We sell spares for micro RC helicopters online and want a micro digital servo under our own label. Three of them move one model's swashplate, and customers fit them at home.

1. About 200,000 a year. It is a mid-priced spare: cost matters, but a returned servo costs us more than a slightly dearer one.
2. It drops into an existing opening of 20.2 × 8.5 mm and rests on the frame's upper face, held by two 1.6 mm tapping screws 23.4 mm apart. There is 20 mm of room below that face and 19 mm above it, link ball included.
3. It belongs to the 4.3 g class: at most 4.8 g with horn, link ball and plug, not counting the wire.
4. The model's links snap onto a 3.1 mm ball. Pulses of 1 to 2 ms must turn the output 45° each way and move the ball at least 8 mm.
5. At 5 V it pushes 3 N at the ball while moving and 9 N stalled, and turns 60° in 0.05 s unloaded.
6. Free play at the ball stays under 0.25 mm, or the three servos disagree.
7. Power comes from the flight controller: 4.5 to 5.5 V, at most 1 A. Pulses arrive 50 to 333 times a second. The socket is three-way at 1.25 mm pitch, and the lead must reach at least 90 mm.
8. Blade strikes and jammed links cause most of our returns. It must take a full stall for one second anywhere in its travel, including hard against the end of it.
9. It ships in a small padded bag, ready to fit, with the horn on at neutral and nothing loose. A 1 m drop in the bag, or a tug on the lead, must not break it.
10. It flies in dry weather only. No protection against water is needed.

## Design

**What the ball asks of the motor**

The arm length comes first. An 8 mm stroke over ±45° needs at least 8 / (2 × sin 45°) = 5.7 mm. I take 6.5 mm, which gives 9.2 mm. At that arm 9 N is 0.06 N m at the output, and 3 N is 0.02 N m. A longer arm would ask for more torque, and the opening limits the motor.

Inside 0.6 mm walls the case is 7.1 mm wide. A 7 mm motor would leave the frame just over 0.5 mm of wall round its seat, so I use a 6 × 12 mm coreless one: 0.45 mN m stalled, 48,000 rpm, 10 ohms. It stands upright. Laid along the case it would need a right-angle first mesh, whose depth is hard to set at this size. Upright, its rear end sits 1.3 mm above the flat bottom, and its two wires loop below it in a housing that stands 2.6 mm proud.

At 60% efficiency, 0.06 N m needs a ratio of 0.06 / (0.00045 × 0.6) = 222. The speed allows 48,000 rpm × 6 / 1,200°/s = 240. The window is narrow, and 227:1 sits in it.

**227 to 1 in a 7.1 mm room**

Four meshes would need 3.9 each. A 10-tooth pinion of module 0.2 would then drive a 39-tooth wheel of 7.8 mm pitch diameter, which does not fit. Five meshes do: 11:29 at module 0.15, three times 10:32 at module 0.2, and 8:21 at module 0.3. The largest wheels are 6.7 mm over the tips. Four compound gears stack alternately on two fixed 0.8 mm pins, so the train takes only 11.55 mm from motor to output.

The first gear sees 0.45 mN m / 0.825 mm = 0.55 N at its wheel and 1.2 N at its pinion, about 30 MPa at the root, so it can be nylon. After it the forces climb to 0.06 N m / 3.15 mm = 19 N at the output gear. The other three compound gears are 42CrMo4, moulded from powder with wheel and pinion in one piece, because a hob cutting the pinion would run into the wheel beside it. They are hardened to 46 HRC; I estimate 1,100 MPa on their flanks at stall. The motor pinion is moulded the same way, as our gear shop has no hob below module 0.3. The output gear has free ends and module 0.3, so it is hobbed from 7075 to save mass.

Pins held only in the deck would be simpler. But 19 N acts 4.65 mm above the pin's grip, which is 88 N mm and about 1,800 MPa in a 0.8 mm pin. So the top cover holds the upper ends too, and the stress drops to about 500 MPa.

**Three mouldings and six true axes**

The motor and potentiometer go in under the gear deck, the gears over it. That makes three case pieces: a middle frame with the deck, a bottom shell and a top cover, all in PA6. At 200,000 a year moulds are the obvious way to make them.

Our moulding holds hole positions to about 0.09 mm at best, too coarse for teeth this small. I core the frame's four axes and the cover's two pin seats undersize and ream each piece in one jig, to a zone of 0.04 mm. The bearing's seat in the cover is still as moulded; it must be reamed there too. Lips and a wall on the frame pilot the cover with 0.02 mm a side. The jigs cost handling time, but slots or loose seats would let the meshes push the pins apart.

Crush ribs centre the motor and adhesive holds it, because nylon swells and creeps and a press fit alone would relax.

**The output**

The shaft is 7075, hard-anodised so that its journal wears well, and turned small to allow for the coating. It runs in a 3 × 6 × 2 mm ball bearing at the top of the tower. A second ball bearing below the gear would collide with the wheels on the next pin, 4.35 mm away. Instead the shaft necks down to 1.8 mm, clears those wheels by 0.12 mm, and runs in the deck on a 1.37 mm journal. At stall the journal carries (9.2 N × 8.05 + 19 N × 2.35) / 8.15 = about 15 N, or 8 MPa over its 1.4 mm length. The ball bearing slides in the cover with 0.1 mm of end play, so closing the case puts no load on it.

The shaft's tip is a press fit, 0.02 mm tight, in the potentiometer's hollow shaft. The sensor therefore reads the output itself, and the loop corrects errors in the gears. It cannot correct play at the horn, so the acetal horn's socket is 0.01 mm tight on the 23-tooth spline and a screw draws it home.

For the stops I put a steel pin in the output gear, 1.95 mm from the axis. It meets moulded lugs at ±90°, with 0.06 / 0.00195 = 31 N at stall. Bent 0.9 mm below the gear, the pin sees about 550 MPa, which suits a hardened pin. The lugs have buttresses, and ribs in the cover back those. The widest pulses end at 80°, so normal running stays clear of the stops. I leave out a slip clutch: it would add play and height.

**Electronics and lead**

One 9.3 × 6.8 mm board lies under the potentiometer, beside the motor. The potentiometer's tags are soldered straight into it and carry it, with two ledges by the lead. The ledges on the motor's side lie 0.4 mm lower, so the board is not bent when the case closes. A polyester slip insulates the potentiometer's back. The three cores leave by a window at the bottom corner, and a bead of adhesive takes their pull off the solder. With dry use the window stays open and there are no seals.

**Putting it together**

Motor and pinion go into the frame from below, then the potentiometer with its board. The lead, threaded through the bottom shell, and the motor's wires are soldered to the open underside. The shell slides on and a short screw holds it. Pins, greased gears and the output go in from above, then the cover with three long screws. The horn, with its ball stud already in, is pushed on at neutral and screwed. For repair, the horn and the three long screws open the gear room while the short screw keeps the electronics shut.

**Check against the brief**

The model doesn't yet have the lighter case and other changes asked for here. It can't be released until they are in.

- Volume: every process suits it. Cost: not costed; the two reaming jigs, the steel gears and the sorting of the output gears are the items to watch.
- Fit: met. The case is 20 × 8.3 mm, 0.1 mm a side in the opening. It reaches 17.6 of 20 mm below the frame's face and 16.4 of 19 mm above it, with ear holes 23.4 mm apart.
- Mass: missed. Case and screws 1.9 g, motor 1.35, gears and bearing 1.1, board and potentiometer 0.3, horn group 0.45: 5.1 g against 4.8 g, without the board's components, solder and grease. Steel gears and pins are the price of the stall load. A brass output shaft would add about 0.06 cm³ × (8.5 − 2.8) g/cm³ = 0.3 g, so it is 7075. The mouldings must still lose 0.3 g and the weight of those. Where to thin them, away from the stop lugs and the pin seats, has to be worked out, and may cost strength in a drop.
- Ball and stroke: met, 3.1 mm and 9.2 mm.
- Force: to be tested. At 5 V I get 0.45 mN m × 227 × 0.6 / 6.5 mm = 9.4 N stalled, and a third of that moving. The efficiency is assumed, and the margin is only 5%.
- Speed: probably missed, and to be tested. 48,000 / 227 gives 1,270°/s, which leaves 5%, under 3 ms, for friction and the start from rest. The start alone usually costs coreless motors this small 5 to 10 ms, so a faster one with as much torque must be found. Under 3 N it will fall to about two thirds.
- Free play: missed at worst, and to be tested. The last mesh and its pin give 0.06 / 3.15 mm = 1.1°; with the rest I expect 1.5°, or 0.17 mm. The shaft's play in the journal and of the bearing in the cover can add about 0.07 mm at the ball, so this sits right at the limit. Axes 0.04 mm too far apart open the last mesh by 2 × 0.04 × tan 20° = 0.03 mm, or 0.06 mm at the ball, which with one size of output gear would take it over, to 0.30 mm. The moulded pinion's teeth can be 0.02 mm thin, which adds another 0.04 mm. So the gear is hobbed in eleven tooth thicknesses, 0.01 mm apart and up to 0.03 + 0.02 = 0.05 mm either side of the drawn one, and each servo gets the thickest that still turns freely. The motor tries them on gauge shafts, which have no tip for the potentiometer; the sorting costs handling time. If the mesh needs 0.01 mm to run freely, it keeps at most 0.02 mm, and its pin's fits in gear and cover add 0.04 mm: the 0.06 mm above. That only brings it back to 0.17 + 0.07 = 0.24 mm. The same errors in the mesh before add 0.05 / 3.2 × 8 / 21 × 6.5 = 0.04 mm, and in the earlier meshes 0.02 mm, which makes 0.30 mm. So the last gear's wheel must be matched too, and the arm cut to 6 mm, which still gives 8.5 mm of stroke; together they bring it to 0.24 mm. Nylon swells, so play and free running must still be measured with the case both dry and damp.
- Supply: to be tested. A stall draws 5 V / 10 ohms = 0.5 A, or 0.55 A at 5.5 V. A reversal from full speed can briefly draw nearly twice that, about 1.1 A, so the firmware must brake the motor to a stop before it reverses it. The plug matches the socket and the lead has about 100 mm outside the case, against 90 mm: met. Response to pulses at 50 to 333 Hz: to be tested with the firmware.
- One-second stall: to be tested. The firmware, not in the model yet, must cut the drive after a second. The winding's heat by then has to be worked out. The 7075 output gear's flanks see about 850 MPa, about where 7075 starts to yield in contact; if they dent, the gear must be steel, which adds 0.2 g. At the stops I estimate that a lug gives 0.14 mm of its 0.2 mm gap to the last wheel, which leaves 0.06 mm. With no clutch, a strike harder than stall goes into the teeth. I must ask the buyer how hard a blade strikes, then size the teeth or a clutch for it.
- Drop and tug: to be tested. The horn arrives fitted and nothing is loose: met.
- Dry use: met, with no seals.

One more risk: with its axes 0.04 mm too far apart and the first gear's bore at its largest, 0.9 mm, the motor's mesh loses continuous contact (ratio 0.9). That bore must be held closer, and I will listen for that on the first batch.

design.py (build123d, millimetres) builds the pieces and their assembly, and ends with product, the parts list, where each made piece names the folder of its shop programs. Its other words: bodies: what moves as one, the first standing still; joins: how the copies of a body hold; joints: a tree, each at 0 in the pose drawn; stops: copies that meet at the end of a range; couples: gears, screws, belts and cables; cables: drawn only; order: each copy with the way it comes from, and how far; show: about six seconds of the product at work; stands: false if it is held, hung or bolted down; mounted: what a wall, door or bench holds; part_of: the larger machine; in_place: wound, tied or threaded where it sits; yearly: how many are made in a year; spec: the ratings, loads, sizes and flows of such a product; drives: what moves each axis; tools: tool points with their payload; tolerances: datums, sizes and fits that matter, by piece. Part 1 of 2:

FILE: design.py
"""Micro digital swashplate servo, 4.3 g class: coreless motor, five spur meshes (227 : 1), potentiometer feedback.

The servo's own frame: X along the case toward the output end, Y through its thickness, Z along the output shaft
from the flat bottom."""
import math

from build123d import *


# ---- Axes
OUTPUT_X = 5.5
PIN_A_X = 1.15  # under the stepped boss
PIN_B_X = -3.05  # under the pip
MOTOR_X = -6.05
SWING = 90  # degrees each way to the stops; pulses of 1 to 2 ms command 45, and the widest pulses 80

# ---- Case
LENGTH, THICK, CORNER_R = 20, 8.3, 0.6
WALL = 0.6
DRAFT = 0.6  # degrees
EDGE_R, SEAM_BREAK = 0.2, 0.08
MAIN_SEAM_Z, COVER_SEAM_Z, SHOULDER_Z = 6.9, 15, 19.3
CEILING_Z = SHOULDER_Z - WALL
ROOM_L, ROOM_W = LENGTH - 2 * WALL, THICK - 2 * WALL
ROOM_R, FLOOR_R = 0.2, 0.15
LIP_PLAY = 0.1  # a side, between the frame's tongues and the bottom shell
PILOT_PLAY = 0.02  # a side, between the cover and the frame's lips and stop wall, which keep the gear pins upright
STACK_PLAY = 0.2  # along Z, for what lies between two mouldings
CRUSH_RIBS, CRUSH_RIB_R, CRUSH, SEAT_PLAY = 8, 0.4, 0.08, 0.1  # ribs centre the motor, and adhesive between them holds it; on the diameter
ENTRY, LEAD_IN = 0.3, 0.15  # chamfers on what goes together unseen, and on its thin-walled counterpart

# ---- Case screws: 1 mm thread-forming, cross recess
SCREW_D, SCREW_PITCH, SCREW_THREAD_L = 1, 0.25, 4
LONG_SCREW_L, SHORT_SCREW_L = 17, 9
SCREW_HEAD_D, SCREW_HEAD_H = 1.7, 0.75
SCREW_CLEAR_D, SCREW_PILOT_D, SCREW_GRIP, PILOT_SPARE = 1.1, 0.8, 2.7, 0.6
POST_R = 1.05  # plastic round each screw
UPPER_SCREWS = [(9.05, -3.2), (9.05, 3.2)]
CORNER_SCREW, SIDE_SCREW = (-9.05, -3.2), (-2.6, 3.2)
SCREW_SEAT_Z = 0.6

# ---- Top cover
EAR_SPAN, EAR_T, EAR_END_R = 27.4, 0.7, 5.5
EAR_HOLE_D, EAR_HOLE_PITCH = 1.8, 23.4  # for 1.6 mm tapping screws in the helicopter's frame
EJECTOR_D, EJECTOR_DEEP, EJECTOR_GRID = 1.6, 0.1, (21, 4)
TOWER_R, TOWER_Z, TOWER_EDGE_R = 4.3, 23.85, 0.3
SCALLOP_R, SCALLOP_BLEND_R = 0.85, 1
BOSS_R, BOSS_Z = 2.3, 21.85
CREST_W, CREST_X, CREST_Z = 2.3, 0.5, 23
PIP_D, PIP_Z, PIP_EDGE_R = 1.9, 20.35, 0.4
CREST_NIB_D, CREST_NIB_H = 0.6, 0.08
GEAR_ROOM_R, PINION_ROOM_R = ROOM_W / 2, 1.7
SHAFT_HOLE_D = 4.1

# ---- Bottom shell
HOUSING_H, HOUSING_R, HOUSING_CORNER_R, HOUSING_EDGE_R = 2.6, 3.8, 3.1, 0.15
LOBE_X, LOBE_W, HOUSING_NOTCH_R = -1.85, 3.7, 0.3
CORNER_NOTCH_X, SIDE_NOTCH_X = -7.65, -3.85
CORNER_RECESS_X, SIDE_RECESS_X = -7.9, -1.5
WINDOW_W, WINDOW_X, WINDOW_Z = 2.9, 8.5, 1.6
DIMPLE_X, DIMPLE_RADII, DIMPLE_DEEP = -0.3, (1.15, 1), 0.2
DIMPLE_NIB_D, DIMPLE_NIB_H = 0.6, 0.15

# ---- Middle frame
DECK_LOW_Z, DECK_Z = 13.3, 14
LIP_H = 1.8  # the lips enter the cover before the gear pins do
COLLAR_H, POT_GLUE = 3, 0.05
PINION_HOLE_D = 2.22  # pilots the motor's nose, and passes its pinion
PAD_R = 1
DECK_RELIEF = 0.1  # under the first wheel, whose gate's scar then has 0.5 of room
JOURNAL_BORE_D, JOURNAL_BOSS_R, JOURNAL_Z = 1.4, 1.3, COVER_SEAM_Z  # the output's lower bearing; its chamfered mouth takes the thrust
STOP_SLOT_W, STOP_LUG_Y, STOP_BUTTRESS_X = 0.9, 1.6, 3
STOP_RIB_L, STOP_RIB_H = 1.2, 1.6  # in the cover, behind each buttress
RIB_L, RIB_T = 1, 0.65
SHELL_GATE, COVER_GATE, GATE_RELIEF_R, GATE_RELIEF_DEEP = (8.4, 2.55), (9.1, 1.7), 0.45, 0.5  # reliefs for the shells' gate scars, so that the seams close

# ---- Motor: coreless 6 x 12
MOTOR_D, MOTOR_L, MOTOR_SHAFT_D, MOTOR_SHAFT_L = 6, 12, 0.8, 2
MOTOR_NOSE_D, MOTOR_NOSE_H, MOTOR_CAP_SUNK = 2.2, 0.5, 0.4
MOTOR_REAR_Z = DECK_LOW_Z - MOTOR_L

# ---- Gears: (module, teeth, profile shift), pressure angle 20
# The shop's finest hob is module 0.3, so the motor pinion and the metal compound gears are metal injection mouldings
MOTOR_PINION, FIRST_WHEEL = (0.15, 11, 0.4), (0.15, 29, -0.4)
PINION, WHEEL = (0.2, 10, 0.35), (0.2, 32, -0.35)
LAST_PINION, OUTPUT_GEAR = (0.3, 8, 0.35), (0.3, 21, -0.35)
LAST_PINION_TIP_D = 3.15  # topped, to leave its teeth a land
PRESSURE_ANGLE = 20
GEAR_HRC = 46  # the steel compound gears, whose flanks bear 1100 MPa at stall; they run greased on harder pins
BACKLASH, OUTPUT_BACKLASH = 0.03, 0.02  # all of it comes off the wheels, so that the pinions' tips keep a land of 0.3 module
# The moulded gears come from precision tools, which hold their teeth to 0.02
# The output gear is hobbed in eleven tooth thicknesses, 0.01 apart; the middle one is drawn, and each servo gets the thickest that turns freely
# The frame's four gear axes and the cover's two pin seats are cored small, then reamed in jigs that locate on the pilot faces
AXIS_ZONE = 0.04  # across, for the position of each reamed axis
GEAR_PIN_D, GEAR_BORE_D = 0.8, 0.82
FIRST_BORE_D, FIRST_BORE_BAND = 0.86, 0.04  # as moulded, plus or minus
PIN_FOOT_D, PIN_TOP_D, PIN_FUNNEL = 0.78, 0.82, 0.25  # pressed into the frame, sliding into the cover
PIN_A_L, PIN_A_Z, PIN_B_L, PIN_B_Z = 8.4, 13.9, 6.3, DECK_LOW_Z
END_PLAY = STACK_PLAY / 2  # over each gear, each pin and the output's bearing
MOTOR_PINION_L, MOTOR_PINION_Z, MOTOR_PINION_PRESS = 1.2, DECK_Z, 0.01  # more would split its hub
FIRST_WHEEL_W, FIRST_GEAR_L = 0.6, 1.9
MIDDLE_WHEEL_W, GEAR_L = 0.6, 2.1
LAST_WHEEL_W, LAST_GEAR_L = 0.9, 3.3
THRUST_D, THRUST_H = 1.6, 0.1  # a plain collar on each pinion, so that nothing runs on the ends of its teeth
WINDOWS, WINDOW_R, SPOKE_W = 3, 2.3, 0.6  # lighten the steel wheels
MIDDLE_HUB_R, LAST_HUB_R = 1.3, 1.6
GEAR_1_Z, GEAR_2_Z = 14.4, 15.3
GEAR_3_Z, GEAR_4_Z = GEAR_1_Z + FIRST_GEAR_L + END_PLAY, GEAR_2_Z + GEAR_L + END_PLAY
GREASE = "30 mg of plastic-safe PAO and lithium grease with PTFE, NLGI 1, on teeth, pins, thrust collars and the output's journal"

# ---- Output
BEARING_BORE, BEARING_D, BEARING_W = 3, 6, 2  # MR63
INNER_RING_D, OUTER_RING_BORE = 3.7, 5.2
BEARING_SEAT_Z, BEARING_PLAY = TOWER_Z - WALL - BEARING_W, 0.02  # it slides into the cover, which so never loads the output
BEARING_Z = BEARING_SEAT_Z - END_PLAY
OUTPUT_GEAR_Z, OUTPUT_GEAR_W = 18.9, 1.8
OUTPUT_BORE_D, OUTPUT_FLAT, BOND_PLAY = 2.5, 1, 0.02  # a D-seat, filled with retaining compound; its flat faces the stop pin
STOP_WALL_Z = OUTPUT_GEAR_Z - STACK_PLAY
SPLINE, SPLINE_ROOT_D = (0.15, 23, 0), 3.3
SHAFT_END_Z, SHAFT_TOP_Z = 11.3, 25.9
SPINDLE_D, JOURNAL_PLAY, TAP_DRILL_DEEP = 1.8, 0.03, 3.9  # the shaft runs down past the wheels to its journal in the deck
JOURNAL_D, POT_KEY_Z = JOURNAL_BORE_D - JOURNAL_PLAY, DECK_LOW_Z - END_PLAY
STOP_PIN_L, STOP_PIN_R, STOP_PIN_SUNK, STOP_PIN_HOLE_D = 3, 1.95, 1.4, 0.82  # bonded with retaining compound
HORN_SCREW_D, HORN_SCREW_PITCH, HORN_SCREW_L, HORN_TAP_DEEP = 1.6, 0.35, 3, 3  # ISO 7045 M1.6 x 3, with a locking patch
HORN_HEAD_D, HORN_HEAD_H = 3.2, 1.3

# ---- Horn and ball stud
HORN_Z, HORN_H, HUB_D = 24.35, 3.3, 5.4
HORN_REACH, ARM_W, ARM_T = 6.5, 3, 1.75
ARM_BLEND_R, HORN_EDGE_R = 1, 0.15
EYE_D, EYE_H = 4.1, 2.8
HORN_RECESS_D, HORN_RECESS_H, HORN_HOLE_D = 3.4, 1.1, 1.8
SCAR_W, SCAR_H, SCAR_DEEP, SCAR_ANGLE = 0.9, 2, 0.08, -55
SPLINE_PLAY, HORN_TOOTH_H = 0.02, 0.2
HORN_PRESS = 0.01  # across each tooth, so that the horn cannot rock on the spline; a precision core holds the teeth within 0.02
BALL_D, BALL_UP, BALL_FLAT_UP = 3.1, 2.55, 3.75
NECK_D, FOOT_D, FOOT_H = 1.4, 2.2, 0.55
NECK_BLEND_R = (FOOT_D - NECK_D) / 2
STUD_D, STUD_PITCH, STUD_L = 1.4, 0.3, 3.4  # M1.4; the tapped acetal springs back on it and locks it
STUD_KEY, STUD_KEY_DEEP = 1.3, 1  # socket for a 1.3 mm hexagon key

# ---- Potentiometer with a hollow shaft
POT_D, POT_H, POT_TAB_W, POT_TAB_OUT = 6.2, 2.2, 3.4, 4.2
POT_BORE_D, POT_FLAT = 1.35, 0.4  # one flat, on the side away from the tags when the wiper is in the middle of its track
POT_PRESS = JOURNAL_D - POT_BORE_D  # on the round and on the flat, so that the wiper follows without play
POT_HUB_D, POT_FLOAT = 2.2, 0.15  # the hollow shaft floats in the body, so that it takes none of the output's load
POT_ROTOR_D, POT_ROTOR_H = 4.6, 0.8  # the disc that carries the wiper
POT_TAG_OUT, POT_TAG_PITCH, POT_TAG_SIZE = 3.4, 1.15, (0.3, 0.7)
POT_TAIL_D, POT_TAIL_L = 0.3, 1.2

# ---- Board, insulating slip and lead anchor
BOARD_L, BOARD_W, BOARD_T, BOARD_CORNER_R = 9.3, 6.8, 0.8, 0.5
BOARD_X, BOARD_Z = 3.25, 5.1
LEDGE_DROP = 0.4  # the potentiometer's tags and the ledges by the lead carry the board; those by the motor stand clear
PAD_PITCH, PAD_HOLE_D, PAD_COLUMN, BRIDGE_X = 1.15, 0.5, 3.65, -3
LEAD_PADS = {"minus": (PAD_COLUMN, -PAD_PITCH), "plus": (PAD_COLUMN, 0), "pulse": (PAD_COLUMN, PAD_PITCH)}
POT_PADS = [(OUTPUT_X - POT_TAG_OUT - BOARD_X, k * POT_TAG_PITCH) for k in (-1, 0, 1)]
MOTOR_PADS = [(BRIDGE_X + k * PAD_PITCH / 2, 0) for k in (-1, 1)]
SLIP_L, SLIP_W, SLIP_T = 4.5, 4, 0.1  # closes the potentiometer's back, facing the board
BEAD_L, BEAD_W, BEAD_H = 4.2, 1.8, 0.9  # adhesive that takes the lead's pull off its solder joints

# ---- Lead and plug: three ways at 1.25 mm pitch, for the flight controller's PicoBlade-type socket
CORE_D, FINE_WIRE_D = 0.7, 0.4
LEAD_BEND_R, WIRE_BEND_R = 2.6, 1.8  # inside the case
PLUG_PITCH, PLUG_W, PLUG_T, PLUG_L = 1.25, 4.25, 1.9, 3.9
FLANGE_W, FLANGE_T, FLANGE_H = 5.7, 2.4, 0.5
CONTACT_W, CONTACT_T, CONTACT_L = 0.8, 1.2, 3
LANCE_END, LANCE_WINDOW = 2.3, 0.4
PLUG_AT, PLUG_HEADING, PLUG_ROLL = (-30.8, 1.1, 17), 30, 18
# The lead's middle core as it lies, from the window to the plug: X, Y, Z, and the degrees by which the ribbon leans
LEAD_RUN = [(10.9, 0, 0.9, 0), (12.7, 0.5, 1, 10), (14.9, 1.5, 1.5, 15), (17.2, 2.5, 2.9, 20), (19.7, 3, 5.2, 20), (21.7, 3.1, 8.2, 20),
            (23.3, 3.1, 12.1, 20), (23.9, 3.1, 17, 20), (23.3, 3.1, 22.6, 15), (21.7, 3.1, 28, 5), (19, 2.9, 32.9, 0), (15.3, 2.4, 37.1, 0),
            (11.5, 1.6, 40.4, -10), (7.7, 1, 41.6, -15), (2.9, 1, 41.7, -10), (-2.2, 1.7, 40.9, 5), (-7.4, 2.5, 39.4, 25), (-12.8, 3, 37.3, 35),
            (-17.4, 3, 35, 20), (-21.3, 2.7, 32, 0), (-24.7, 2.2, 28.7, -5), (-26.9, 1.8, 24.8, 10), (-28.9, 1.5, 20.9, 15)]

UP = (Align.CENTER, Align.CENTER, Align.MIN)
DOWN = (Align.CENTER, Align.CENTER, Align.MAX)
SLOPE = math.tan(math.radians(DRAFT))
LIP_R = ROOM_W / 2 - LIP_PLAY
POT_WAY_R = POT_D / 2 + 2 * POT_GLUE + ENTRY
RIB_XS = [BOARD_X - (BOARD_L - RIB_L) / 2, BOARD_X + (BOARD_L - RIB_L) / 2]
WAYS = [(k * PLUG_PITCH, 0) for k in (-1, 0, 1)]
# The reamed holes: X, diameter, and the heights of the mouth and the far end
FRAME_SEATS = [(PIN_A_X, PIN_FOOT_D, GEAR_2_Z, PIN_A_Z), (PIN_B_X, PIN_FOOT_D, GEAR_1_Z, PIN_B_Z)]
FRAME_BORES = [(MOTOR_X, PINION_HOLE_D, DECK_Z, DECK_LOW_Z), (OUTPUT_X, JOURNAL_BORE_D, JOURNAL_Z, DECK_LOW_Z)]
COVER_SEATS = [(PIN_A_X, PIN_TOP_D, GEAR_4_Z + LAST_GEAR_L + END_PLAY, PIN_A_Z + PIN_A_L + END_PLAY),
               (PIN_B_X, PIN_TOP_D, GEAR_3_Z + GEAR_L + END_PLAY, PIN_B_Z + PIN_B_L + END_PLAY)]


def tip_d(gear):
    module, teeth, shift = gear
    return module * (teeth + 2 + 2 * shift)


def root_d(gear):
    module, teeth, shift = gear
    return module * (teeth - 2.5 + 2 * shift)


def polar(radius, degrees):
    return radius * math.cos(math.radians(degrees)), radius * math.sin(math.radians(degrees))


def teeth_plan(gear, backlash=0, root=None, tip=None):
    """An involute spur gear's outline, with a tooth on +X."""
    module, teeth, shift = gear
    alpha = math.radians(PRESSURE_ANGLE)
    base_r, root_r, tip_r = module * teeth / 2 * math.cos(alpha), (root or root_d(gear)) / 2, (tip or tip_d(gear)) / 2
    on_pitch = (math.pi / 2 + 2 * shift * math.tan(alpha) - backlash / module) / teeth

    def half(radius):
        roll = math.acos(min(base_r / radius, 1))
        return math.degrees(on_pitch + math.tan(alpha) - alpha - math.tan(roll) + roll)

    radii, pitch = [root_r, (root_r + tip_r) / 2, tip_r], 360 / teeth
    with BuildSketch() as plan:
        with BuildLine():
            for k in range(teeth):
                middle = k * pitch
                rising = [polar(r, middle - half(r)) for r in radii]
                falling = [polar(r, middle + half(r)) for r in reversed(radii)]
                ThreePointArc(*rising)
                ThreePointArc(rising[-1], polar(tip_r, middle), falling[0])
                ThreePointArc(*falling)
                ThreePointArc(falling[-1], polar(root_r, middle + pitch / 2), polar(root_r, middle + pitch - half(root_r)))
        make_face()
    return plan.sketch


def drafted(plan, start, end, edge=0, mode=Mode.ADD):
    """Extrudes a plan from one level to another, up or down, narrowing by the mould's draft, and rounds the far end's edge."""
    parting = Plane((0, 0, start), z_dir=(0, 0, end - start))
    for face in plan.moved(Pos(0, 0, start)).faces():
        prism = Solid.extrude(face, (0, 0, end - start))
        prism = prism.draft(prism.faces().filter_by(Plane.XY, reverse=True), parting, DRAFT)
        add(prism.fillet(edge, rim(prism, end)) if edge else prism, mode=mode)


def hollow(plan, start, end, corner=0):
    """Cuts a drafted room; corner rounds its floor's edge."""
    drafted(plan, start, end, corner, Mode.SUBTRACT)


def ribbed_seat(x, d, mouth, length):
    """Cuts an undrafted seat up from its mouth, with crush ribs that grip a part of this diameter, and a lead-in."""
    with BuildSketch() as plan:
        Circle((d + SEAT_PLAY) / 2)
        with PolarLocations((d - CRUSH) / 2 + CRUSH_RIB_R, CRUSH_RIBS, 180 / CRUSH_RIBS):
            Circle(CRUSH_RIB_R, mode=Mode.SUBTRACT)
    extrude(plan.sketch.moved(Pos(x, 0, mouth)), amount=length, mode=Mode.SUBTRACT)
    add(Solid.make_cone(d / 2 + LEAD_IN, d / 2 - CRUSH, 2 * LEAD_IN, Plane((x, 0, mouth))), mode=Mode.SUBTRACT)


def funnel(x, z, d, size, way):
    """Cuts a lead-in at the mouth of a round hole that runs up (1) or down (-1) from there."""
    add(Solid.make_cone(d / 2 + size, d / 2 - size, 2 * size, Plane((x, 0, z), z_dir=(0, 0, way))), mode=Mode.SUBTRACT)


def rim(part, z):
    """The outer edges of the part's largest flat face at a level."""
    level = [f for f in part.faces().filter_by(Plane.XY) if abs(f.center().Z - z) < 1e-4]
    return max(level, key=lambda f: f.bounding_box().diagonal).outer_wire().edges()


def circles(part, z, d):
    """The round edges of one diameter at a level."""
    return [e for e in part.edges().filter_by(GeomType.CIRCLE) if abs(e.arc_center.Z - z) < 1e-4 and abs(2 * e.radius - d) < 1e-3]


def between(x0, x1, y0, y1):
    with BuildSketch() as plan:
        with Locations(((x0 + x1) / 2, (y0 + y1) / 2)):
            Rectangle(abs(x1 - x0), abs(y1 - y0))
    return plan.sketch


def disc(x, radius):
    with BuildSketch() as plan:
        with Locations((x, 0)):
            Circle(radius)
    return plan.sketch


def d_plan(d, flat):
    """A round with one flat, which faces +X at this distance from the axis."""
    with BuildSketch() as plan:
        Circle(d / 2)
        add(between(flat, d, -d, d), mode=Mode.SUBTRACT)
    return plan.sketch


def case_plan():
    with BuildSketch() as plan:
        RectangleRounded(LENGTH, THICK, CORNER_R)
    return plan.sketch


def posts_plan(screws):
    """The plastic round these screws, joined fully to the walls next to them."""
    with BuildSketch() as plan:
        for x, y in screws:
            out_x = math.copysign(POST_R, x) if abs(x) + POST_R > ROOM_L / 2 else 0
            with Locations((x + out_x, y + math.copysign(POST_R, y))):
                RectangleRounded(2 * (POST_R + abs(out_x)), 4 * POST_R, WALL)
    return plan.sketch


def ribs_plan():
    """Four ribs on the broad walls, at the board's corners; each runs into a post or toward the motor."""
    with BuildSketch() as plan:
        for x, run in zip(RIB_XS, (-WALL, WALL)):
            with Locations((x + run / 2, -THICK / 2), (x + run / 2, THICK / 2)):
                Rectangle(RIB_L + WALL, 2 * (WALL + RIB_T))
        add(disc(OUTPUT_X, POT_WAY_R), mode=Mode.SUBTRACT)
    return plan.sketch


def room_plan(*solid):
    """The room under the deck, less what stands in it."""
    with BuildSketch() as plan:
        RectangleRounded(ROOM_L, ROOM_W, ROOM_R)
        for kept in (posts_plan([*UPPER_SCREWS, CORNER_SCREW, SIDE_SCREW]), *solid):
            add(kept, mode=Mode.SUBTRACT)
    return plan.sketch


def gear_room_plan(inset=0):
    """The room over the deck: round about the output, so that the stop wall pilots the cover."""
    with BuildSketch() as plan:
        add(between(-ROOM_L / 2 + inset, OUTPUT_X, -ROOM_W / 2 + inset, ROOM_W / 2 - inset))
        add(disc(OUTPUT_X, ROOM_W / 2 - inset))
        add(posts_plan([CORNER_SCREW]).moved(Pos(inset, inset)), mode=Mode.SUBTRACT)
    return plan.sketch


def housing_plan(inset=0):
    """The motor housing under the bottom shell: a round with a square lobe, notched for the two lower screws."""
    left, back, half = -LENGTH / 2 + inset, THICK / 2 - inset, LOBE_W / 2 - inset
    with BuildSketch() as plan:
        add(between(left, SIDE_NOTCH_X - inset, -half, back))
        fillet(plan.vertices().group_by(Axis.X)[0].sort_by(Axis.Y)[-1], HOUSING_CORNER_R - inset)
        add(between(MOTOR_X, LOBE_X - inset, -half, half))
        add(disc(MOTOR_X, HOUSING_R - inset) & between(CORNER_NOTCH_X + inset, LOBE_X, -THICK / 2, 0))
        fillet([v for v in plan.vertices() if v.X > MOTOR_X or v.Y < 0], HOUSING_NOTCH_R)
    return plan.sketch


def recess_plan(grow=0):
    """The seats of the two lower screws' heads."""
    with BuildSketch() as plan:
        add(between(-LENGTH, (CORNER_NOTCH_X if grow else CORNER_RECESS_X) + grow, -THICK, -LOBE_W / 2 + grow))
        add(between(SIDE_NOTCH_X - grow, SIDE_RECESS_X + grow, LOBE_W / 2 - grow, THICK))
    return plan.sketch


def window_plan():
    return between(WINDOW_X, LENGTH, -WINDOW_W / 2, WINDOW_W / 2)


def make_bottom_shell():
    with BuildPart() as shell:
        drafted(housing_plan(), MAIN_SEAM_Z, -HOUSING_H, HOUSING_EDGE_R)
        with BuildPart():
            drafted(case_plan(), MAIN_SEAM_Z, 0, EDGE_R)
            extrude(recess_plan(), amount=SCREW_SEAT_Z, dir=(0, 0, 1), mode=Mode.SUBTRACT)
        chamfer(rim(shell, MAIN_SEAM_Z), SEAM_BREAK)
        # The room steps down to the board's ledges, the motor's rests, the floor and the well for the motor's wires
        hollow(room_plan(), MAIN_SEAM_Z, BOARD_Z)
        hollow(room_plan(ribs_plan() & between(BOARD_X, LENGTH, -THICK, THICK)), MAIN_SEAM_Z, BOARD_Z - LEDGE_DROP)
        hollow(room_plan(ribs_plan()), MAIN_SEAM_Z, MOTOR_REAR_Z - STACK_PLAY)
        hollow(room_plan(ribs_plan(), recess_plan(WALL)), MAIN_SEAM_Z, WALL, FLOOR_R)
        hollow(housing_plan(WALL), MAIN_SEAM_Z, WALL - HOUSING_H, FLOOR_R)
        extrude(window_plan(), amount=WINDOW_Z, dir=(0, 0, 1), mode=Mode.SUBTRACT)
        with BuildSketch(Plane.XY.offset(WALL)):
            with Locations((DIMPLE_X, 0)):
                Ellipse(*(r + 2 * DIMPLE_DEEP for r in DIMPLE_RADII))
        extrude(amount=DIMPLE_DEEP)
        with BuildSketch():
            with Locations((DIMPLE_X, 0)):
                Ellipse(*DIMPLE_RADII)
        extrude(amount=DIMPLE_DEEP, mode=Mode.SUBTRACT)
        with Locations((DIMPLE_X, 0, DIMPLE_DEEP)):
            Cylinder(DIMPLE_NIB_D / 2, DIMPLE_NIB_H, align=DOWN)
        # A lead-in on both broad walls, for the board and the frame's tongues
        with BuildSketch(Plane.YZ.offset(BOARD_X)):
            with Locations((0, MAIN_SEAM_Z)):
                Trapezoid(ROOM_W + 2 * LEAD_IN, 2 * LEAD_IN, 45, rotation=180, align=(Align.CENTER, Align.MIN))
        extrude(amount=BOARD_L / 2, both=True, mode=Mode.SUBTRACT)
        tip_z = SHOULDER_Z - LONG_SCREW_L
        with Locations(Plane.XY.offset(MAIN_SEAM_Z)):
            with Locations(CORNER_SCREW, SIDE_SCREW):
                Hole(SCREW_CLEAR_D / 2, MAIN_SEAM_Z)
            with Locations(*UPPER_SCREWS):
                CounterBoreHole(SCREW_PILOT_D / 2, SCREW_CLEAR_D / 2, MAIN_SEAM_Z - tip_z - SCREW_GRIP, MAIN_SEAM_Z - WALL)
    return shell.part


def pot_plan(grow=0):
    with BuildSketch() as plan:
        add(disc(0, POT_D / 2 + grow))
        add(between(-POT_TAB_OUT, 0, -POT_TAB_W / 2 - grow, POT_TAB_W / 2 + grow))
    return plan.sketch


def wheel_room_plan():
    return disc(PIN_A_X, tip_d(WHEEL) / 2 + STACK_PLAY)


def stop_wall_plan():
    """A wall round the stop pin's slot, which narrows to round ends that cradle the pin; behind each end a buttress fills the nook beside the wheels."""
    slack = (STOP_SLOT_W - GEAR_PIN_D) / 2 + (OUTPUT_GEAR_Z + STOP_PIN_SUNK - STOP_PIN_L - COVER_SEAM_Z) * SLOPE
    half = SWING - math.degrees(slack / STOP_PIN_R)
    with BuildSketch() as plan:
        add(between(STOP_BUTTRESS_X, LENGTH / 2, -THICK / 2, THICK / 2))
        add(wheel_room_plan(), mode=Mode.SUBTRACT)
        add(between(0, OUTPUT_X, -STOP_LUG_Y, STOP_LUG_Y), mode=Mode.SUBTRACT)
        with Locations((OUTPUT_X, 0)):
            with PolarLocations(STOP_PIN_R, 2, -half, 4 * half):
                Circle(STOP_SLOT_W / 2, mode=Mode.SUBTRACT)
        swept = disc(OUTPUT_X + STACK_PLAY, STOP_PIN_R + STOP_SLOT_W / 2 + PILOT_PLAY) & between(OUTPUT_X, LENGTH, -THICK, THICK)
        add(swept, mode=Mode.SUBTRACT)
    return plan.sketch


def pilot_wall(plan, top):
    """As much of a wall with this plan as fits the cover's room, from the deck up, with a lead-in along its top."""
    with BuildPart(mode=Mode.PRIVATE) as room:
        drafted(gear_room_plan(PILOT_PLAY), COVER_SEAM_Z, top)
        chamfer(rim(room, top), ENTRY)
    with BuildPart(mode=Mode.PRIVATE) as wall:
        drafted(plan, COVER_SEAM_Z, top)
        add(room.part, mode=Mode.INTERSECT)
        extrude((plan & gear_room_plan()).moved(Pos(0, 0, DECK_Z)), amount=COVER_SEAM_Z - DECK_Z, dir=(0, 0, 1))
    return wall.part


def make_middle_frame():
    with BuildPart() as frame:
        drafted(case_plan(), MAIN_SEAM_Z, COVER_SEAM_Z)
        chamfer(rim(frame, MAIN_SEAM_Z) + rim(frame, COVER_SEAM_Z), SEAM_BREAK)
        # Under the deck: a collar for the motor and a keyed pocket for the potentiometer
        collar = disc(MOTOR_X, MOTOR_D / 2 + WALL) + between(-LENGTH, MOTOR_X + MOTOR_D / 2, -THICK, THICK)
        pocket = between(OUTPUT_X - POT_D / 2, LENGTH, -THICK, THICK)
        hollow(room_plan(ribs_plan()), MAIN_SEAM_Z, DECK_LOW_Z - COLLAR_H)
        hollow(room_plan(ribs_plan(), collar), MAIN_SEAM_Z, DECK_LOW_Z - POT_H)
        hollow(room_plan(ribs_plan(), collar, pocket), MAIN_SEAM_Z, DECK_LOW_Z)
        ribbed_seat(MOTOR_X, MOTOR_D, DECK_LOW_Z - COLLAR_H, COLLAR_H)
        extrude(pot_plan(POT_GLUE).moved(Pos(OUTPUT_X, 0, DECK_LOW_Z)), amount=POT_H, dir=(0, 0, -1), mode=Mode.SUBTRACT)
        funnel(OUTPUT_X, DECK_LOW_Z - POT_H, POT_D + 2 * POT_GLUE, ENTRY, 1)
        # The ribs run on as tongues, which locate the bottom shell and shut the board in
        tongue_z = BOARD_Z + BOARD_T + STACK_PLAY
        with BuildPart() as tongues:
            with Locations(*[(x, 0, tongue_z) for x in RIB_XS]):
                Box(RIB_L, 2 * LIP_R, MAIN_SEAM_Z - tongue_z, align=UP)
            chamfer(tongues.edges().filter_by(Axis.X).group_by(Axis.Z)[0], ENTRY)
            Box(LENGTH, ROOM_W - 2 * RIB_T, MAIN_SEAM_Z, align=UP, mode=Mode.SUBTRACT)
            extrude(disc(OUTPUT_X, POT_WAY_R), amount=MAIN_SEAM_Z, mode=Mode.SUBTRACT)
        # Over the deck: lips and the stop wall, which locate the cover, and a thrust pad round each gear pin
        extrude(gear_room_plan(LIP_PLAY).moved(Pos(0, 0, DECK_Z)), amount=COVER_SEAM_Z - DECK_Z, dir=(0, 0, 1), mode=Mode.SUBTRACT)
        lips = between(-LENGTH / 2, MOTOR_X, -THICK / 2, THICK / 2) - gear_room_plan(LIP_PLAY + WALL)
        add([pilot_wall(lips, COVER_SEAM_Z + LIP_H), pilot_wall(stop_wall_plan(), STOP_WALL_Z)])
        with Locations((PIN_B_X, 0, DECK_Z)):
            Cylinder(tip_d(FIRST_WHEEL) / 2, DECK_RELIEF, align=DOWN, mode=Mode.SUBTRACT)
        for x, d, top, foot in FRAME_SEATS:
            with Locations((x, 0, top)):
                Cylinder(PAD_R, top - DECK_Z + DECK_RELIEF, align=DOWN)
                Cylinder(d / 2, top - foot, align=DOWN, mode=Mode.SUBTRACT)
            funnel(x, top, d, LEAD_IN, -1)
        # The output's journal, in a boss that a rib ties to the ends of the stop wall
        boss = disc(OUTPUT_X, JOURNAL_BOSS_R) + between(OUTPUT_X - JOURNAL_BOSS_R + ENTRY, OUTPUT_X, -LIP_R + WALL, LIP_R - WALL)
        extrude(boss.moved(Pos(0, 0, DECK_Z)), amount=JOURNAL_Z - DECK_Z, dir=(0, 0, 1))
        for x, d, top, low in FRAME_BORES:
            with Locations((x, 0, low)):
                Cylinder(d / 2, top - low, align=UP, mode=Mode.SUBTRACT)
        funnel(MOTOR_X, DECK_LOW_Z, PINION_HOLE_D, LEAD_IN, 1)
        funnel(OUTPUT_X, JOURNAL_Z, JOURNAL_BORE_D, ENTRY, -1)
        with Locations(Plane.XY.offset(MAIN_SEAM_Z)):
            with Locations(*UPPER_SCREWS, CORNER_SCREW):
                Cylinder(SCREW_CLEAR_D / 2, COVER_SEAM_Z - MAIN_SEAM_Z, align=UP, mode=Mode.SUBTRACT)
            with Locations(SIDE_SCREW):
                Cylinder(SCREW_PILOT_D / 2, SCREW_GRIP + PILOT_SPARE, align=UP, mode=Mode.SUBTRACT)
        with Locations((*SHELL_GATE, MAIN_SEAM_Z), (*COVER_GATE, COVER_SEAM_Z)):
            Cylinder(GATE_RELIEF_R, 2 * GATE_RELIEF_DEEP, mode=Mode.SUBTRACT)
    return frame.part


def tower_plan():
    """Round, flush with the broad sides, and scalloped for the heads of the upper screws."""
    with BuildSketch() as plan:
        add(disc(OUTPUT_X, TOWER_R))
        with Locations(*UPPER_SCREWS):
            Circle(SCALLOP_R, mode=Mode.SUBTRACT)
        fillet([v for v in plan.vertices() if abs(v.Y) > 1 and abs(math.hypot(v.X - OUTPUT_X, v.Y) - TOWER_R) < 1e-4], SCALLOP_BLEND_R)
        Rectangle(LENGTH, THICK, mode=Mode.INTERSECT)
        fillet([v for v in plan.vertices() if abs(v.Y) > THICK / 2 - 1e-4], 2 * SCALLOP_BLEND_R)
    return plan.sketch


def ears_plan():
    with BuildSketch() as plan:
        SlotOverall(EAR_SPAN, 2 * EAR_END_R)
        Rectangle(EAR_SPAN + 1, THICK, mode=Mode.INTERSECT)
    return plan.sketch


def make_top_cover():
    crest = disc(CREST_X, CREST_W / 2) + between(CREST_X, OUTPUT_X, -CREST_W / 2, CREST_W / 2)
    with BuildPart() as cover:
        drafted(ears_plan(), COVER_SEAM_Z, COVER_SEAM_Z + EAR_T)
        drafted(case_plan(), COVER_SEAM_Z, SHOULDER_Z, EDGE_R)
        drafted(tower_plan(), COVER_SEAM_Z, TOWER_Z, TOWER_EDGE_R)
        drafted(disc(PIN_A_X, BOSS_R), COVER_SEAM_Z, BOSS_Z, EDGE_R)
        drafted(crest, COVER_SEAM_Z, CREST_Z, EDGE_R / 2)
        drafted(disc(PIN_B_X, PIP_D / 2), COVER_SEAM_Z, PIP_Z, PIP_EDGE_R)
        with Locations((CREST_X - CREST_NIB_D / 2, 0, CREST_Z)):
            Cylinder(CREST_NIB_D / 2, CREST_NIB_H, align=UP)
        with Locations(Plane.XY.offset(COVER_SEAM_Z)):
            with GridLocations(EAR_HOLE_PITCH, 0, 2, 1):
                Cylinder(EAR_HOLE_D / 2, EAR_T, align=UP, mode=Mode.SUBTRACT)
            with GridLocations(*EJECTOR_GRID, 2, 2):
                Cylinder(EJECTOR_D / 2, EJECTOR_DEEP, align=UP, mode=Mode.SUBTRACT)
        chamfer(circles(cover, COVER_SEAM_Z, EAR_HOLE_D), SEAM_BREAK)
        # Rooms for the gears, the bearing's seat and the gear pins' upper seats
        hollow(gear_room_plan(), COVER_SEAM_Z, CEILING_Z, FLOOR_R)
        hollow(disc(OUTPUT_X, GEAR_ROOM_R), COVER_SEAM_Z, BEARING_SEAT_Z, FLOOR_R)
        hollow(disc(PIN_A_X, PINION_ROOM_R), CEILING_Z, BEARING_SEAT_Z)
        seam = cover.faces().filter_by(Plane.XY).sort_by(Axis.Z)[0]
        chamfer(max(seam.inner_wires(), key=lambda w: w.length).edges(), LEAD_IN)
        # Two ribs back the stop wall's buttresses, and keep them off the last wheel when the horn is forced
        back_x = STOP_BUTTRESS_X + (CEILING_Z - COVER_SEAM_Z) * SLOPE - PILOT_PLAY
        with BuildPart() as ribs:
            drafted(between(back_x - STOP_RIB_L, back_x, -(THICK - WALL) / 2, (THICK - WALL) / 2) - wheel_room_plan(), CEILING_Z, CEILING_Z - STOP_RIB_H)
            chamfer(ribs.edges().filter_by(Axis.Y).group_by(Axis.Z)[0].group_by(Axis.X)[-1], LEAD_IN)
        with Locations((OUTPUT_X, 0, BEARING_SEAT_Z)):
            Cylinder((BEARING_D + BEARING_PLAY) / 2, BEARING_W, align=UP, mode=Mode.SUBTRACT)
            Cylinder(SHAFT_HOLE_D / 2, TOWER_Z - BEARING_SEAT_Z, align=UP, mode=Mode.SUBTRACT)
        funnel(OUTPUT_X, BEARING_SEAT_Z, BEARING_D + BEARING_PLAY, ENTRY, 1)
        funnel(OUTPUT_X, BEARING_SEAT_Z + BEARING_W, SHAFT_HOLE_D, LEAD_IN, 1)
        for (x, d, mouth, end), ceiling in zip(COVER_SEATS, (BEARING_SEAT_Z, CEILING_Z)):
            with Locations((x, 0, mouth)):
                Cylinder(PAD_R, ceiling - mouth, align=UP)
                Cylinder(d / 2, end - mouth, align=UP, mode=Mode.SUBTRACT)
            funnel(x, mouth, d, PIN_FUNNEL, 1)
        with Locations(Plane.XY.offset(COVER_SEAM_Z)):
            with Locations(*UPPER_SCREWS):
                Cylinder(SCREW_CLEAR_D / 2, SHOULDER_Z - COVER_SEAM_Z, align=UP, mode=Mode.SUBTRACT)
            with Locations(CORNER_SCREW):
                Cylinder(SCREW_PILOT_D / 2, SCREW_SEAT_Z + LONG_SCREW_L + PILOT_SPARE - COVER_SEAM_Z, align=UP, mode=Mode.SUBTRACT)
    return cover.part


def compound_gear(wheel, width, pinion, length, bore, hub_r=None, tip=None):
    """Wheel, pinion and thrust collar in one piece; with hub_r, the wheel has windows between its hub and rim."""
    with BuildPart() as gear:
        extrude(teeth_plan(wheel, BACKLASH).rotate(Axis.Z, 180 + 180 / wheel[1]), amount=width)
        if hub_r:
            middle_r, window_w = (hub_r + WINDOW_R) / 2, WINDOW_R - hub_r
            span = 360 / WINDOWS - math.degrees((window_w + SPOKE_W) / middle_r)
            with BuildSketch():
                with BuildLine(mode=Mode.PRIVATE) as arc:
                    CenterArc((0, 0), middle_r, (360 / WINDOWS - span) / 2, span)
                with PolarLocations(0, WINDOWS):
                    SlotArc(arc.edge(), window_w)
            extrude(amount=width, mode=Mode.SUBTRACT)
        extrude(teeth_plan(pinion, tip=tip), amount=length - THRUST_H)
        Cylinder(THRUST_D / 2, length, align=UP)
        Hole(bore / 2)
        funnel(0, 0, bore, LEAD_IN, 1)
    return gear.part


def make_motor_pinion():
    with BuildPart() as pinion:
        extrude(teeth_plan(MOTOR_PINION), amount=MOTOR_PINION_L)
        Hole((MOTOR_SHAFT_D - MOTOR_PINION_PRESS) / 2)
        funnel(0, 0, MOTOR_SHAFT_D - MOTOR_PINION_PRESS, SEAM_BREAK, 1)
    return pinion.part


def make_first_gear():
    return compound_gear(FIRST_WHEEL, FIRST_WHEEL_W, PINION, FIRST_GEAR_L, FIRST_BORE_D)


def make_middle_gear():
    return compound_gear(WHEEL, MIDDLE_WHEEL_W, PINION, GEAR_L, GEAR_BORE_D, MIDDLE_HUB_R)


def make_last_gear():
    return compound_gear(WHEEL, LAST_WHEEL_W, LAST_PINION, LAST_GEAR_L, GEAR_BORE_D, LAST_HUB_R, LAST_PINION_TIP_D)


def make_output_gear():
    length = BEARING_Z - OUTPUT_GEAR_Z
    with BuildPart() as gear:
        extrude(teeth_plan(OUTPUT_GEAR, OUTPUT_BACKLASH), amount=OUTPUT_GEAR_W)
        Cylinder(INNER_RING_D / 2, length, align=UP)
        extrude(d_plan(OUTPUT_BORE_D, OUTPUT_FLAT), amount=length, mode=Mode.SUBTRACT)
        funnel(0, length, 2 * OUTPUT_FLAT, OUTPUT_BORE_D / 2 - OUTPUT_FLAT + LEAD_IN, -1)
        with Locations((STOP_PIN_R, 0)):
            Cylinder(STOP_PIN_HOLE_D / 2, STOP_PIN_SUNK, align=UP, mode=Mode.SUBTRACT)
    return gear.part


def shaft_steps():
    """The output shaft's diameter and height at each corner, from its lower end to the spline."""
    seat_d = OUTPUT_BORE_D - BOND_PLAY
    cone_z = JOURNAL_Z - ENTRY - JOURNAL_PLAY / 2
    steps = [(JOURNAL_D - 2 * ENTRY, SHAFT_END_Z), (JOURNAL_D, SHAFT_END_Z + ENTRY), (JOURNAL_D, cone_z), (SPINDLE_D, cone_z + (SPINDLE_D - JOURNAL_D) / 2),
             (SPINDLE_D, OUTPUT_GEAR_Z - ENTRY), (seat_d, OUTPUT_GEAR_Z - ENTRY + (seat_d - SPINDLE_D) / 2), (seat_d, BEARING_Z),
             (BEARING_BORE - 2 * SEAM_BREAK, BEARING_Z), (BEARING_BORE, BEARING_Z + SEAM_BREAK), (BEARING_BORE, BEARING_Z + BEARING_W)]
    return [(d, z - SHAFT_END_Z) for d, z in steps]


def shaft_flats():
    """The flats for the potentiometer and the gear, as distance from the axis and height of the shoulder. Both face +X, which clocks the stops to the track."""
    return [(POT_FLAT + POT_PRESS / 2, POT_KEY_Z - SHAFT_END_Z), (OUTPUT_FLAT - BOND_PLAY / 2, BEARING_Z - SHAFT_END_Z)]


def spline_plan():
    return teeth_plan(SPLINE, SPLINE_PLAY, SPLINE_ROOT_D)


def make_output_shaft():
    """From below: key for the potentiometer, journal and thrust cone, D-seat for the gear, seat for the ball bearing, spline for the horn."""
    spline_z, top = shaft_steps()[-1][1], SHAFT_TOP_Z - SHAFT_END_Z
    blank_r = (tip_d(SPLINE) + 2 * SPLINE_PLAY) / 2
    with BuildPart() as shaft:
        with BuildSketch(Plane.XZ):
            Polygon((0, 0), *[(d / 2, z) for d, z in shaft_steps()], (blank_r, spline_z), (blank_r, top - LEAD_IN), (blank_r - LEAD_IN, top), (0, top), align=None)
        revolve(axis=Axis.Z)
        extrude(spline_plan(), amount=top, mode=Mode.INTERSECT)
        for flat, shoulder in shaft_flats():
            extrude(between(flat, blank_r, -blank_r, blank_r), amount=shoulder, mode=Mode.SUBTRACT)
        with Locations((0, 0, top)):
            Cylinder((HORN_SCREW_D - HORN_SCREW_PITCH) / 2, TAP_DRILL_DEEP, align=DOWN, mode=Mode.SUBTRACT)
            Cylinder(HORN_SCREW_D / 2, HORN_TAP_DEEP, align=DOWN, mode=Mode.SUBTRACT)
    return shaft.part


def make_horn():
    hub, eye = disc(0, HUB_D / 2), disc(-HORN_REACH, EYE_D / 2)
    with BuildSketch() as arm:
        add([hub, eye, between(-HORN_REACH, 0, -ARM_W / 2, ARM_W / 2)])
        fillet([v for v in arm.vertices() if abs(abs(v.Y) - ARM_W / 2) < 1e-4], ARM_BLEND_R)
    with BuildPart() as horn:
        drafted(hub, HORN_H, 0, HORN_EDGE_R)
        drafted(eye, HORN_H, HORN_H - EYE_H, HORN_EDGE_R)
        drafted(arm.sketch, HORN_H, HORN_H - ARM_T)
        socket = teeth_plan(SPLINE, SPLINE_PLAY + HORN_PRESS, tip_d(SPLINE) - 2 * HORN_TOOTH_H, tip_d(SPLINE) + SPLINE_PLAY)
        extrude(socket, amount=SHAFT_TOP_Z - HORN_Z, mode=Mode.SUBTRACT)
        Cone(tip_d(SPLINE) / 2 + LEAD_IN, root_d(SPLINE) / 2, (tip_d(SPLINE) - root_d(SPLINE)) / 2 + LEAD_IN, align=UP, mode=Mode.SUBTRACT)
        with Locations((0, 0, HORN_H)):
            CounterBoreHole(HORN_HOLE_D / 2, HORN_RECESS_D / 2, HORN_RECESS_H)
        with Locations((-HORN_REACH, 0, HORN_H)):
            Hole(STUD_D / 2)
        with BuildSketch(Plane.YZ.rotated((0, 0, SCAR_ANGLE)).offset(HUB_D / 2 - SCAR_DEEP)):
            SlotOverall(2 * SCAR_H, SCAR_W, rotation=90)
        extrude(amount=2 * SCAR_DEEP, mode=Mode.SUBTRACT)
    return horn.part

def make_ball_stud():
    ball_r, neck_r = BALL_D / 2, NECK_D / 2
    neck_top = BALL_UP - math.sqrt(ball_r ** 2 - neck_r ** 2)
    flat_r = math.sqrt(ball_r ** 2 - (BALL_FLAT_UP - BALL_UP) ** 2)
    with BuildPart() as stud:
        with BuildSketch(Plane.XZ) as profile:
            with BuildLine():
                Polyline((flat_r, BALL_FLAT_UP), (0, BALL_FLAT_UP), (0, -STUD_L), (STUD_D / 2 - LEAD_IN, -STUD_L), (STUD_D / 2, LEAD_IN - STUD_L), (STUD_D / 2, 0),
                         (FOOT_D / 2, 0), (FOOT_D / 2, FOOT_H - NECK_BLEND_R))
                RadiusArc((FOOT_D / 2, FOOT_H - NECK_BLEND_R), (neck_r, FOOT_H), NECK_BLEND_R)
                Line((neck_r, FOOT_H), (neck_r, neck_top))
                ThreePointArc((neck_r, neck_top), (ball_r, BALL_UP), (flat_r, BALL_FLAT_UP))
            make_face()
            fillet([v for v in profile.vertices() if abs(v.Y - neck_top) < 1e-4], NECK_BLEND_R)
        revolve(axis=Axis.Z)
        with BuildSketch(Plane.XY.offset(BALL_FLAT_UP)):
            RegularPolygon(STUD_KEY / 2, 6, major_radius=False)
        extrude(amount=-STUD_KEY_DEEP, mode=Mode.SUBTRACT)
    return stud.part


def make_board():
    with BuildPart() as board:
        with BuildSketch():
            RectangleRounded(BOARD_L, BOARD_W, BOARD_CORNER_R)
            with Locations(*LEAD_PADS.values(), *POT_PADS, *MOTOR_PADS):
                Circle(PAD_HOLE_D / 2, mode=Mode.SUBTRACT)
        extrude(amount=BOARD_T)
    return board.part


def make_insulating_slip():
    with BuildPart() as slip:
        with BuildSketch():
            RectangleRounded(SLIP_L, SLIP_W, BOARD_CORNER_R)
        extrude(amount=SLIP_T)
    return slip.part


# ---- Bought parts

def make_lead_anchor():
    """A bead of adhesive round the lead's cores, drawn as an even pad"""
    with BuildPart() as bead:
        with BuildSketch():
            SlotOverall(BEAD_L, BEAD_W, rotation=90)
            with GridLocations(0, PAD_PITCH, 1, len(LEAD_PADS)):
                Circle(CORE_D / 2 + LIP_PLAY, mode=Mode.SUBTRACT)
        extrude(amount=-BEAD_H)
        fillet(rim(bead, -BEAD_H), EDGE_R)
    return bead.part


def make_motor_can():
    with BuildPart() as can:
        Cylinder(MOTOR_D / 2, MOTOR_L, align=DOWN)
        fillet(can.edges().group_by(Axis.Z)[-1], EDGE_R)
        Cylinder(MOTOR_NOSE_D / 2, MOTOR_NOSE_H, align=UP)
        with Locations((0, 0, -MOTOR_L)):
            Cylinder(MOTOR_D / 2 - MOTOR_CAP_SUNK, MOTOR_CAP_SUNK, align=UP, mode=Mode.SUBTRACT)
        with Locations((0, 0, MOTOR_NOSE_H)):
            Hole((MOTOR_SHAFT_D + SEAT_PLAY / 2) / 2, MOTOR_L - 1)
    return can.part


def make_motor_rotor():
    """Only the shaft is drawn of the rotor"""
    with BuildPart() as rotor:
        with Locations((0, 0, MOTOR_SHAFT_L)):
            Cylinder(MOTOR_SHAFT_D / 2, MOTOR_SHAFT_L + MOTOR_L - 2, align=DOWN)
        chamfer(rotor.edges().group_by(Axis.Z)[-1], SEAM_BREAK)
    return rotor.part


def make_pot_body():
    """Its three tags stand on the board, and their tails pass through it."""
    tag_l = DECK_LOW_Z - POT_H - BOARD_Z - BOARD_T
    with BuildPart() as pot:
        extrude(pot_plan(), amount=POT_H, dir=(0, 0, -1))
        chamfer(rim(pot, 0), LEAD_IN)
        with Locations((-POT_TAG_OUT, 0, -POT_H)):
            with GridLocations(0, POT_TAG_PITCH, 1, len(POT_PADS)):
                Box(*POT_TAG_SIZE, tag_l, align=DOWN)
        with Locations((-POT_TAG_OUT, 0, -POT_H - tag_l)):
            with GridLocations(0, POT_TAG_PITCH, 1, len(POT_PADS)):
                Cylinder(POT_TAIL_D / 2, POT_TAIL_L, align=DOWN)
        Hole((POT_HUB_D + POT_FLOAT) / 2, POT_H)
        with Locations((0, 0, WALL - POT_H)):
            Cylinder(POT_ROTOR_D / 2 + POT_FLOAT, POT_ROTOR_H + POT_FLOAT, align=UP, mode=Mode.SUBTRACT)
    return pot.part


def make_pot_shaft():
    top = POT_KEY_Z - DECK_LOW_Z - END_PLAY
    with BuildPart() as shaft:
        with Locations((0, 0, WALL - POT_H)):
            Cylinder(POT_ROTOR_D / 2, POT_ROTOR_H, align=UP)
        with Locations((0, 0, top)):
            Cylinder(POT_HUB_D / 2, top + POT_H - END_PLAY, align=DOWN)
        extrude(d_plan(POT_BORE_D, POT_FLAT), amount=POT_H, dir=(0, 0, -1), mode=Mode.SUBTRACT)
        funnel(0, top, 2 * POT_FLAT, POT_BORE_D / 2 - POT_FLAT + SEAM_BREAK, -1)
    return shaft.part


def ring(bore, outside):
    with BuildPart() as race:
        Cylinder(outside / 2, BEARING_W, align=UP)
        Hole(bore / 2)
        chamfer(race.edges().filter_by(GeomType.CIRCLE), SEAM_BREAK)
    return race.part


def make_inner_ring():
    return ring(BEARING_BORE, INNER_RING_D)


def make_outer_ring():
    """With the balls and their cage as one band"""
    with BuildPart() as race:
        add(ring(OUTER_RING_BORE, BEARING_D))
        with Locations((0, 0, BEARING_W / 2)):
            Cylinder(OUTER_RING_BORE / 2, BEARING_W / 2)
        Hole(INNER_RING_D / 2 + BEARING_PLAY)
    return race.part


def pin(length, end=LEAD_IN):
    with BuildPart() as needle:
        Cylinder(GEAR_PIN_D / 2, length, align=UP)
        chamfer(needle.edges().filter_by(GeomType.CIRCLE), end)
    return needle.part


def make_gear_pin_a():
    return pin(PIN_A_L)


def make_gear_pin_b():
    return pin(PIN_B_L)


def make_stop_pin():
    return pin(STOP_PIN_L, SEAM_BREAK)


def pan_screw(d, length, head_d, head_h):
    """A pan head screw with a cross recess; the head's underside is at z = 0."""
    with BuildPart() as screw:
        Cylinder(head_d / 2, head_h, align=UP)
        fillet(screw.edges().group_by(Axis.Z)[-1], 0.6 * head_h)
        Cylinder(d / 2, length, align=DOWN)
        chamfer(screw.edges().group_by(Axis.Z)[0], 0.12 * d)
        for plane in (Plane.XZ, Plane.YZ):
            with BuildSketch(plane):
                with Locations((0, head_h)):
                    Trapezoid(0.62 * head_d, 0.7 * head_h, 55, rotation=180, align=(Align.CENTER, Align.MIN))
            extrude(amount=0.08 * head_d, both=True, mode=Mode.SUBTRACT)
    return screw.part


def make_long_screw():
    return pan_screw(SCREW_D, LONG_SCREW_L, SCREW_HEAD_D, SCREW_HEAD_H)


def make_short_screw():
    return pan_screw(SCREW_D, SHORT_SCREW_L, SCREW_HEAD_D, SCREW_HEAD_H)


def make_horn_screw():
    return pan_screw(HORN_SCREW_D, HORN_SCREW_L, HORN_HEAD_D, HORN_HEAD_H)


def make_plug_housing():
    """The wires enter the flange at z = 0; the lances that keep the contacts lie on the +Y face."""
    groove, nose = 0.25, LANCE_END + LANCE_WINDOW
    with BuildPart() as plug:
        with BuildSketch():
            RectangleRounded(FLANGE_W, FLANGE_T, EDGE_R)
        extrude(amount=FLANGE_H)
        with BuildSketch():
            Rectangle(PLUG_W, PLUG_T)
            with Locations((0, PLUG_T / 2)):
                with GridLocations(PLUG_W, 0, 2, 1):
                    Rectangle(groove, PLUG_T / 2, mode=Mode.SUBTRACT)
        extrude(amount=PLUG_L)
        chamfer(rim(plug, PLUG_L), SEAM_BREAK)
        with Locations(*WAYS):
            Box(CONTACT_W, CONTACT_T, CONTACT_L, align=UP, mode=Mode.SUBTRACT)
            with Locations((0, 0, PLUG_L)):
                Box(CONTACT_W / 2, CONTACT_T, PLUG_L - CONTACT_L, align=DOWN, mode=Mode.SUBTRACT)
                Box(CONTACT_W / 2, PLUG_T, groove, align=DOWN, mode=Mode.SUBTRACT)
            with Locations((0, PLUG_T / 2, LANCE_END)):
                Box(CONTACT_W, PLUG_T - CONTACT_T, LANCE_WINDOW, align=UP, mode=Mode.SUBTRACT)
            with Locations((0, PLUG_T / 2, nose)):
                Box(groove, PLUG_T - CONTACT_T, 2 * groove, align=UP, mode=Mode.SUBTRACT)
        with Locations((0, PLUG_T / 2, nose)):
            with GridLocations(PLUG_PITCH, 0, 2, 1):
                Box(groove, 2 * groove, nose - FLANGE_H - groove, align=DOWN, mode=Mode.SUBTRACT)
    return plug.part


def make_plug_contact():
    with BuildPart() as contact:
        with Locations((0, 0, FLANGE_H)):
            Box(CONTACT_W, CONTACT_T, CONTACT_L - FLANGE_H, align=UP)
        with Locations((0, 0, CONTACT_L)):
            Box(CONTACT_W / 3, CONTACT_T / 2, CONTACT_L / 3, align=DOWN, mode=Mode.SUBTRACT)
    return contact.part


# ---- Places

LYING = Location(Plane((0, 0, THICK / 2), x_dir=(0, -1, 0), z_dir=(1, 0, 0)))
PLUG = Pos(PLUG_AT) * Rot(0, 180 + PLUG_HEADING, 0) * Rot(0, 0, 90 + PLUG_ROLL)
BALL_AT = (OUTPUT_X - HORN_REACH, 0, HORN_Z + HORN_H + BALL_UP)
AXIS = [1, 0, 0]
BELOW = [-1, 0, 0]


def at(x, y, z, flipped=False):
    return LYING * Pos(x, y, z) * Rot(180 * flipped, 0, 0)


def spot(*point):
    """A point of the servo's frame, as the servo lies."""
    return [round(v, 3) for v in (LYING * Pos(*point)).position]


def wire(d, colour, points, start, end):
    """A wire through points of the servo's frame, which leaves along start and arrives along end."""
    points = [Vector(p) for p in points]
    ways = [Vector(start), *((b - a).normalized() + (c - b).normalized() for a, b, c in zip(points, points[1:], points[2:])), Vector(end)]
    turn = Location((0, 0, 0), LYING.orientation)
    return {"d": d, "finish": colour + " plastic", "through": [["case", spot(p), [round(v, 3) for v in (turn * Pos(w.normalized())).position]] for p, w in zip(points, ways)]}


def on_board(pad):
    return BOARD_X + pad[0], pad[1], BOARD_Z


def lead_core(name, colour, side):
    """One core of the flat lead, from its pad down through the window and round to its contact."""
    x, y, _ = pad = on_board(LEAD_PADS[name])
    inside = [pad]
    for turned in range(0, 91, 15):
        back, down = polar(LEAD_BEND_R, turned)
        inside.append((x + LEAD_BEND_R - back, y + (side * CORE_D - y) * turned / 90, LEAD_RUN[0][2] + LEAD_BEND_R - down))
    outside = []
    for before, (*middle, lean) in zip([inside[-1], *LEAD_RUN], LEAD_RUN):
        inward = Vector(before[2] - middle[2], 0, middle[0] - before[0]).normalized()
        upright, across = polar(side * CORE_D, lean)
        outside.append(Vector(middle) + Vector(0, upright, 0) + inward * across)
    contact, past = ((PLUG * Pos(side * PLUG_PITCH, 0, z)).position for z in (FLANGE_H, PLUG_L))
    return wire(CORE_D, colour, [*inside, *outside, contact], (0, 0, -1), past - contact)


def motor_wire(pad, colour, side):
    """From the motor's rear cap, round the well in the housing and up to the board."""
    x, y = MOTOR_X - 1, side * FINE_WIRE_D
    loop = [(x, y, MOTOR_REAR_Z + MOTOR_CAP_SUNK)]
    for turned in range(0, 141, 20):
        back, down = polar(WIRE_BEND_R, turned)
        loop.append((x + WIRE_BEND_R - back, y, WALL - down))
    loop.append((LOBE_X - WALL - FINE_WIRE_D, y, MOTOR_REAR_Z - WALL))
    return wire(FINE_WIRE_D, colour, [*loop, on_board(pad)], (0, 0, -1), (0, 0, 1))


def hinge(name, x, z, **more):
    return {"name": name, "type": "hinge", "on": "case", "moves": name, "at": spot(x, 0, z), "axis": AXIS, **more}


def mesh(follows, drive, pinion, wheel, copies):
    return {"follows": follows, "drive": drive, "ratio": -wheel[1] / pinion[1], "between": copies}


def put(*copies, way=AXIS, travel=12):
    return {"put": list(copies), "from": way, "travel": travel}


def jig_reamed(holes, inset):
    """The positions of a piece's reamed axes, from the cover's seam, the pilot's round end and its broad side."""
    z = COVER_SEAM_Z + LIP_H / 2
    half = ROOM_W / 2 - inset - LIP_H / 2 * SLOPE
    return {"datums": [[PIN_B_X, -(THICK - WALL) / 2, COVER_SEAM_Z], [OUTPUT_X + half, 0, z], [MOTOR_X - LIP_H, half, z]],
            "features": [{"at": [round(x - d / 2, 2), 0, round((mouth + 2 * end) / 3, 2)], "position": AXIS_ZONE} for x, d, mouth, end in holes]}


def case_screw(length, grams):
    thread = {"male": True, "d": SCREW_D, "pitch": -SCREW_PITCH, "from": [0, 0, SCREW_THREAD_L - length], "to": [0, 0, -length]}
    return {"bought": f"thread-forming pan head screw 1 x {length}, cross recess", "material": "steel, nickel plated", "finish": "nickel", "grams": grams, "threads": [thread]}


def needle(length, grams):
    return {"bought": f"hardened and ground steel pin 0.8 x {length}", "material": "bearing steel 100Cr6", "finish": "steel", "grams": grams}
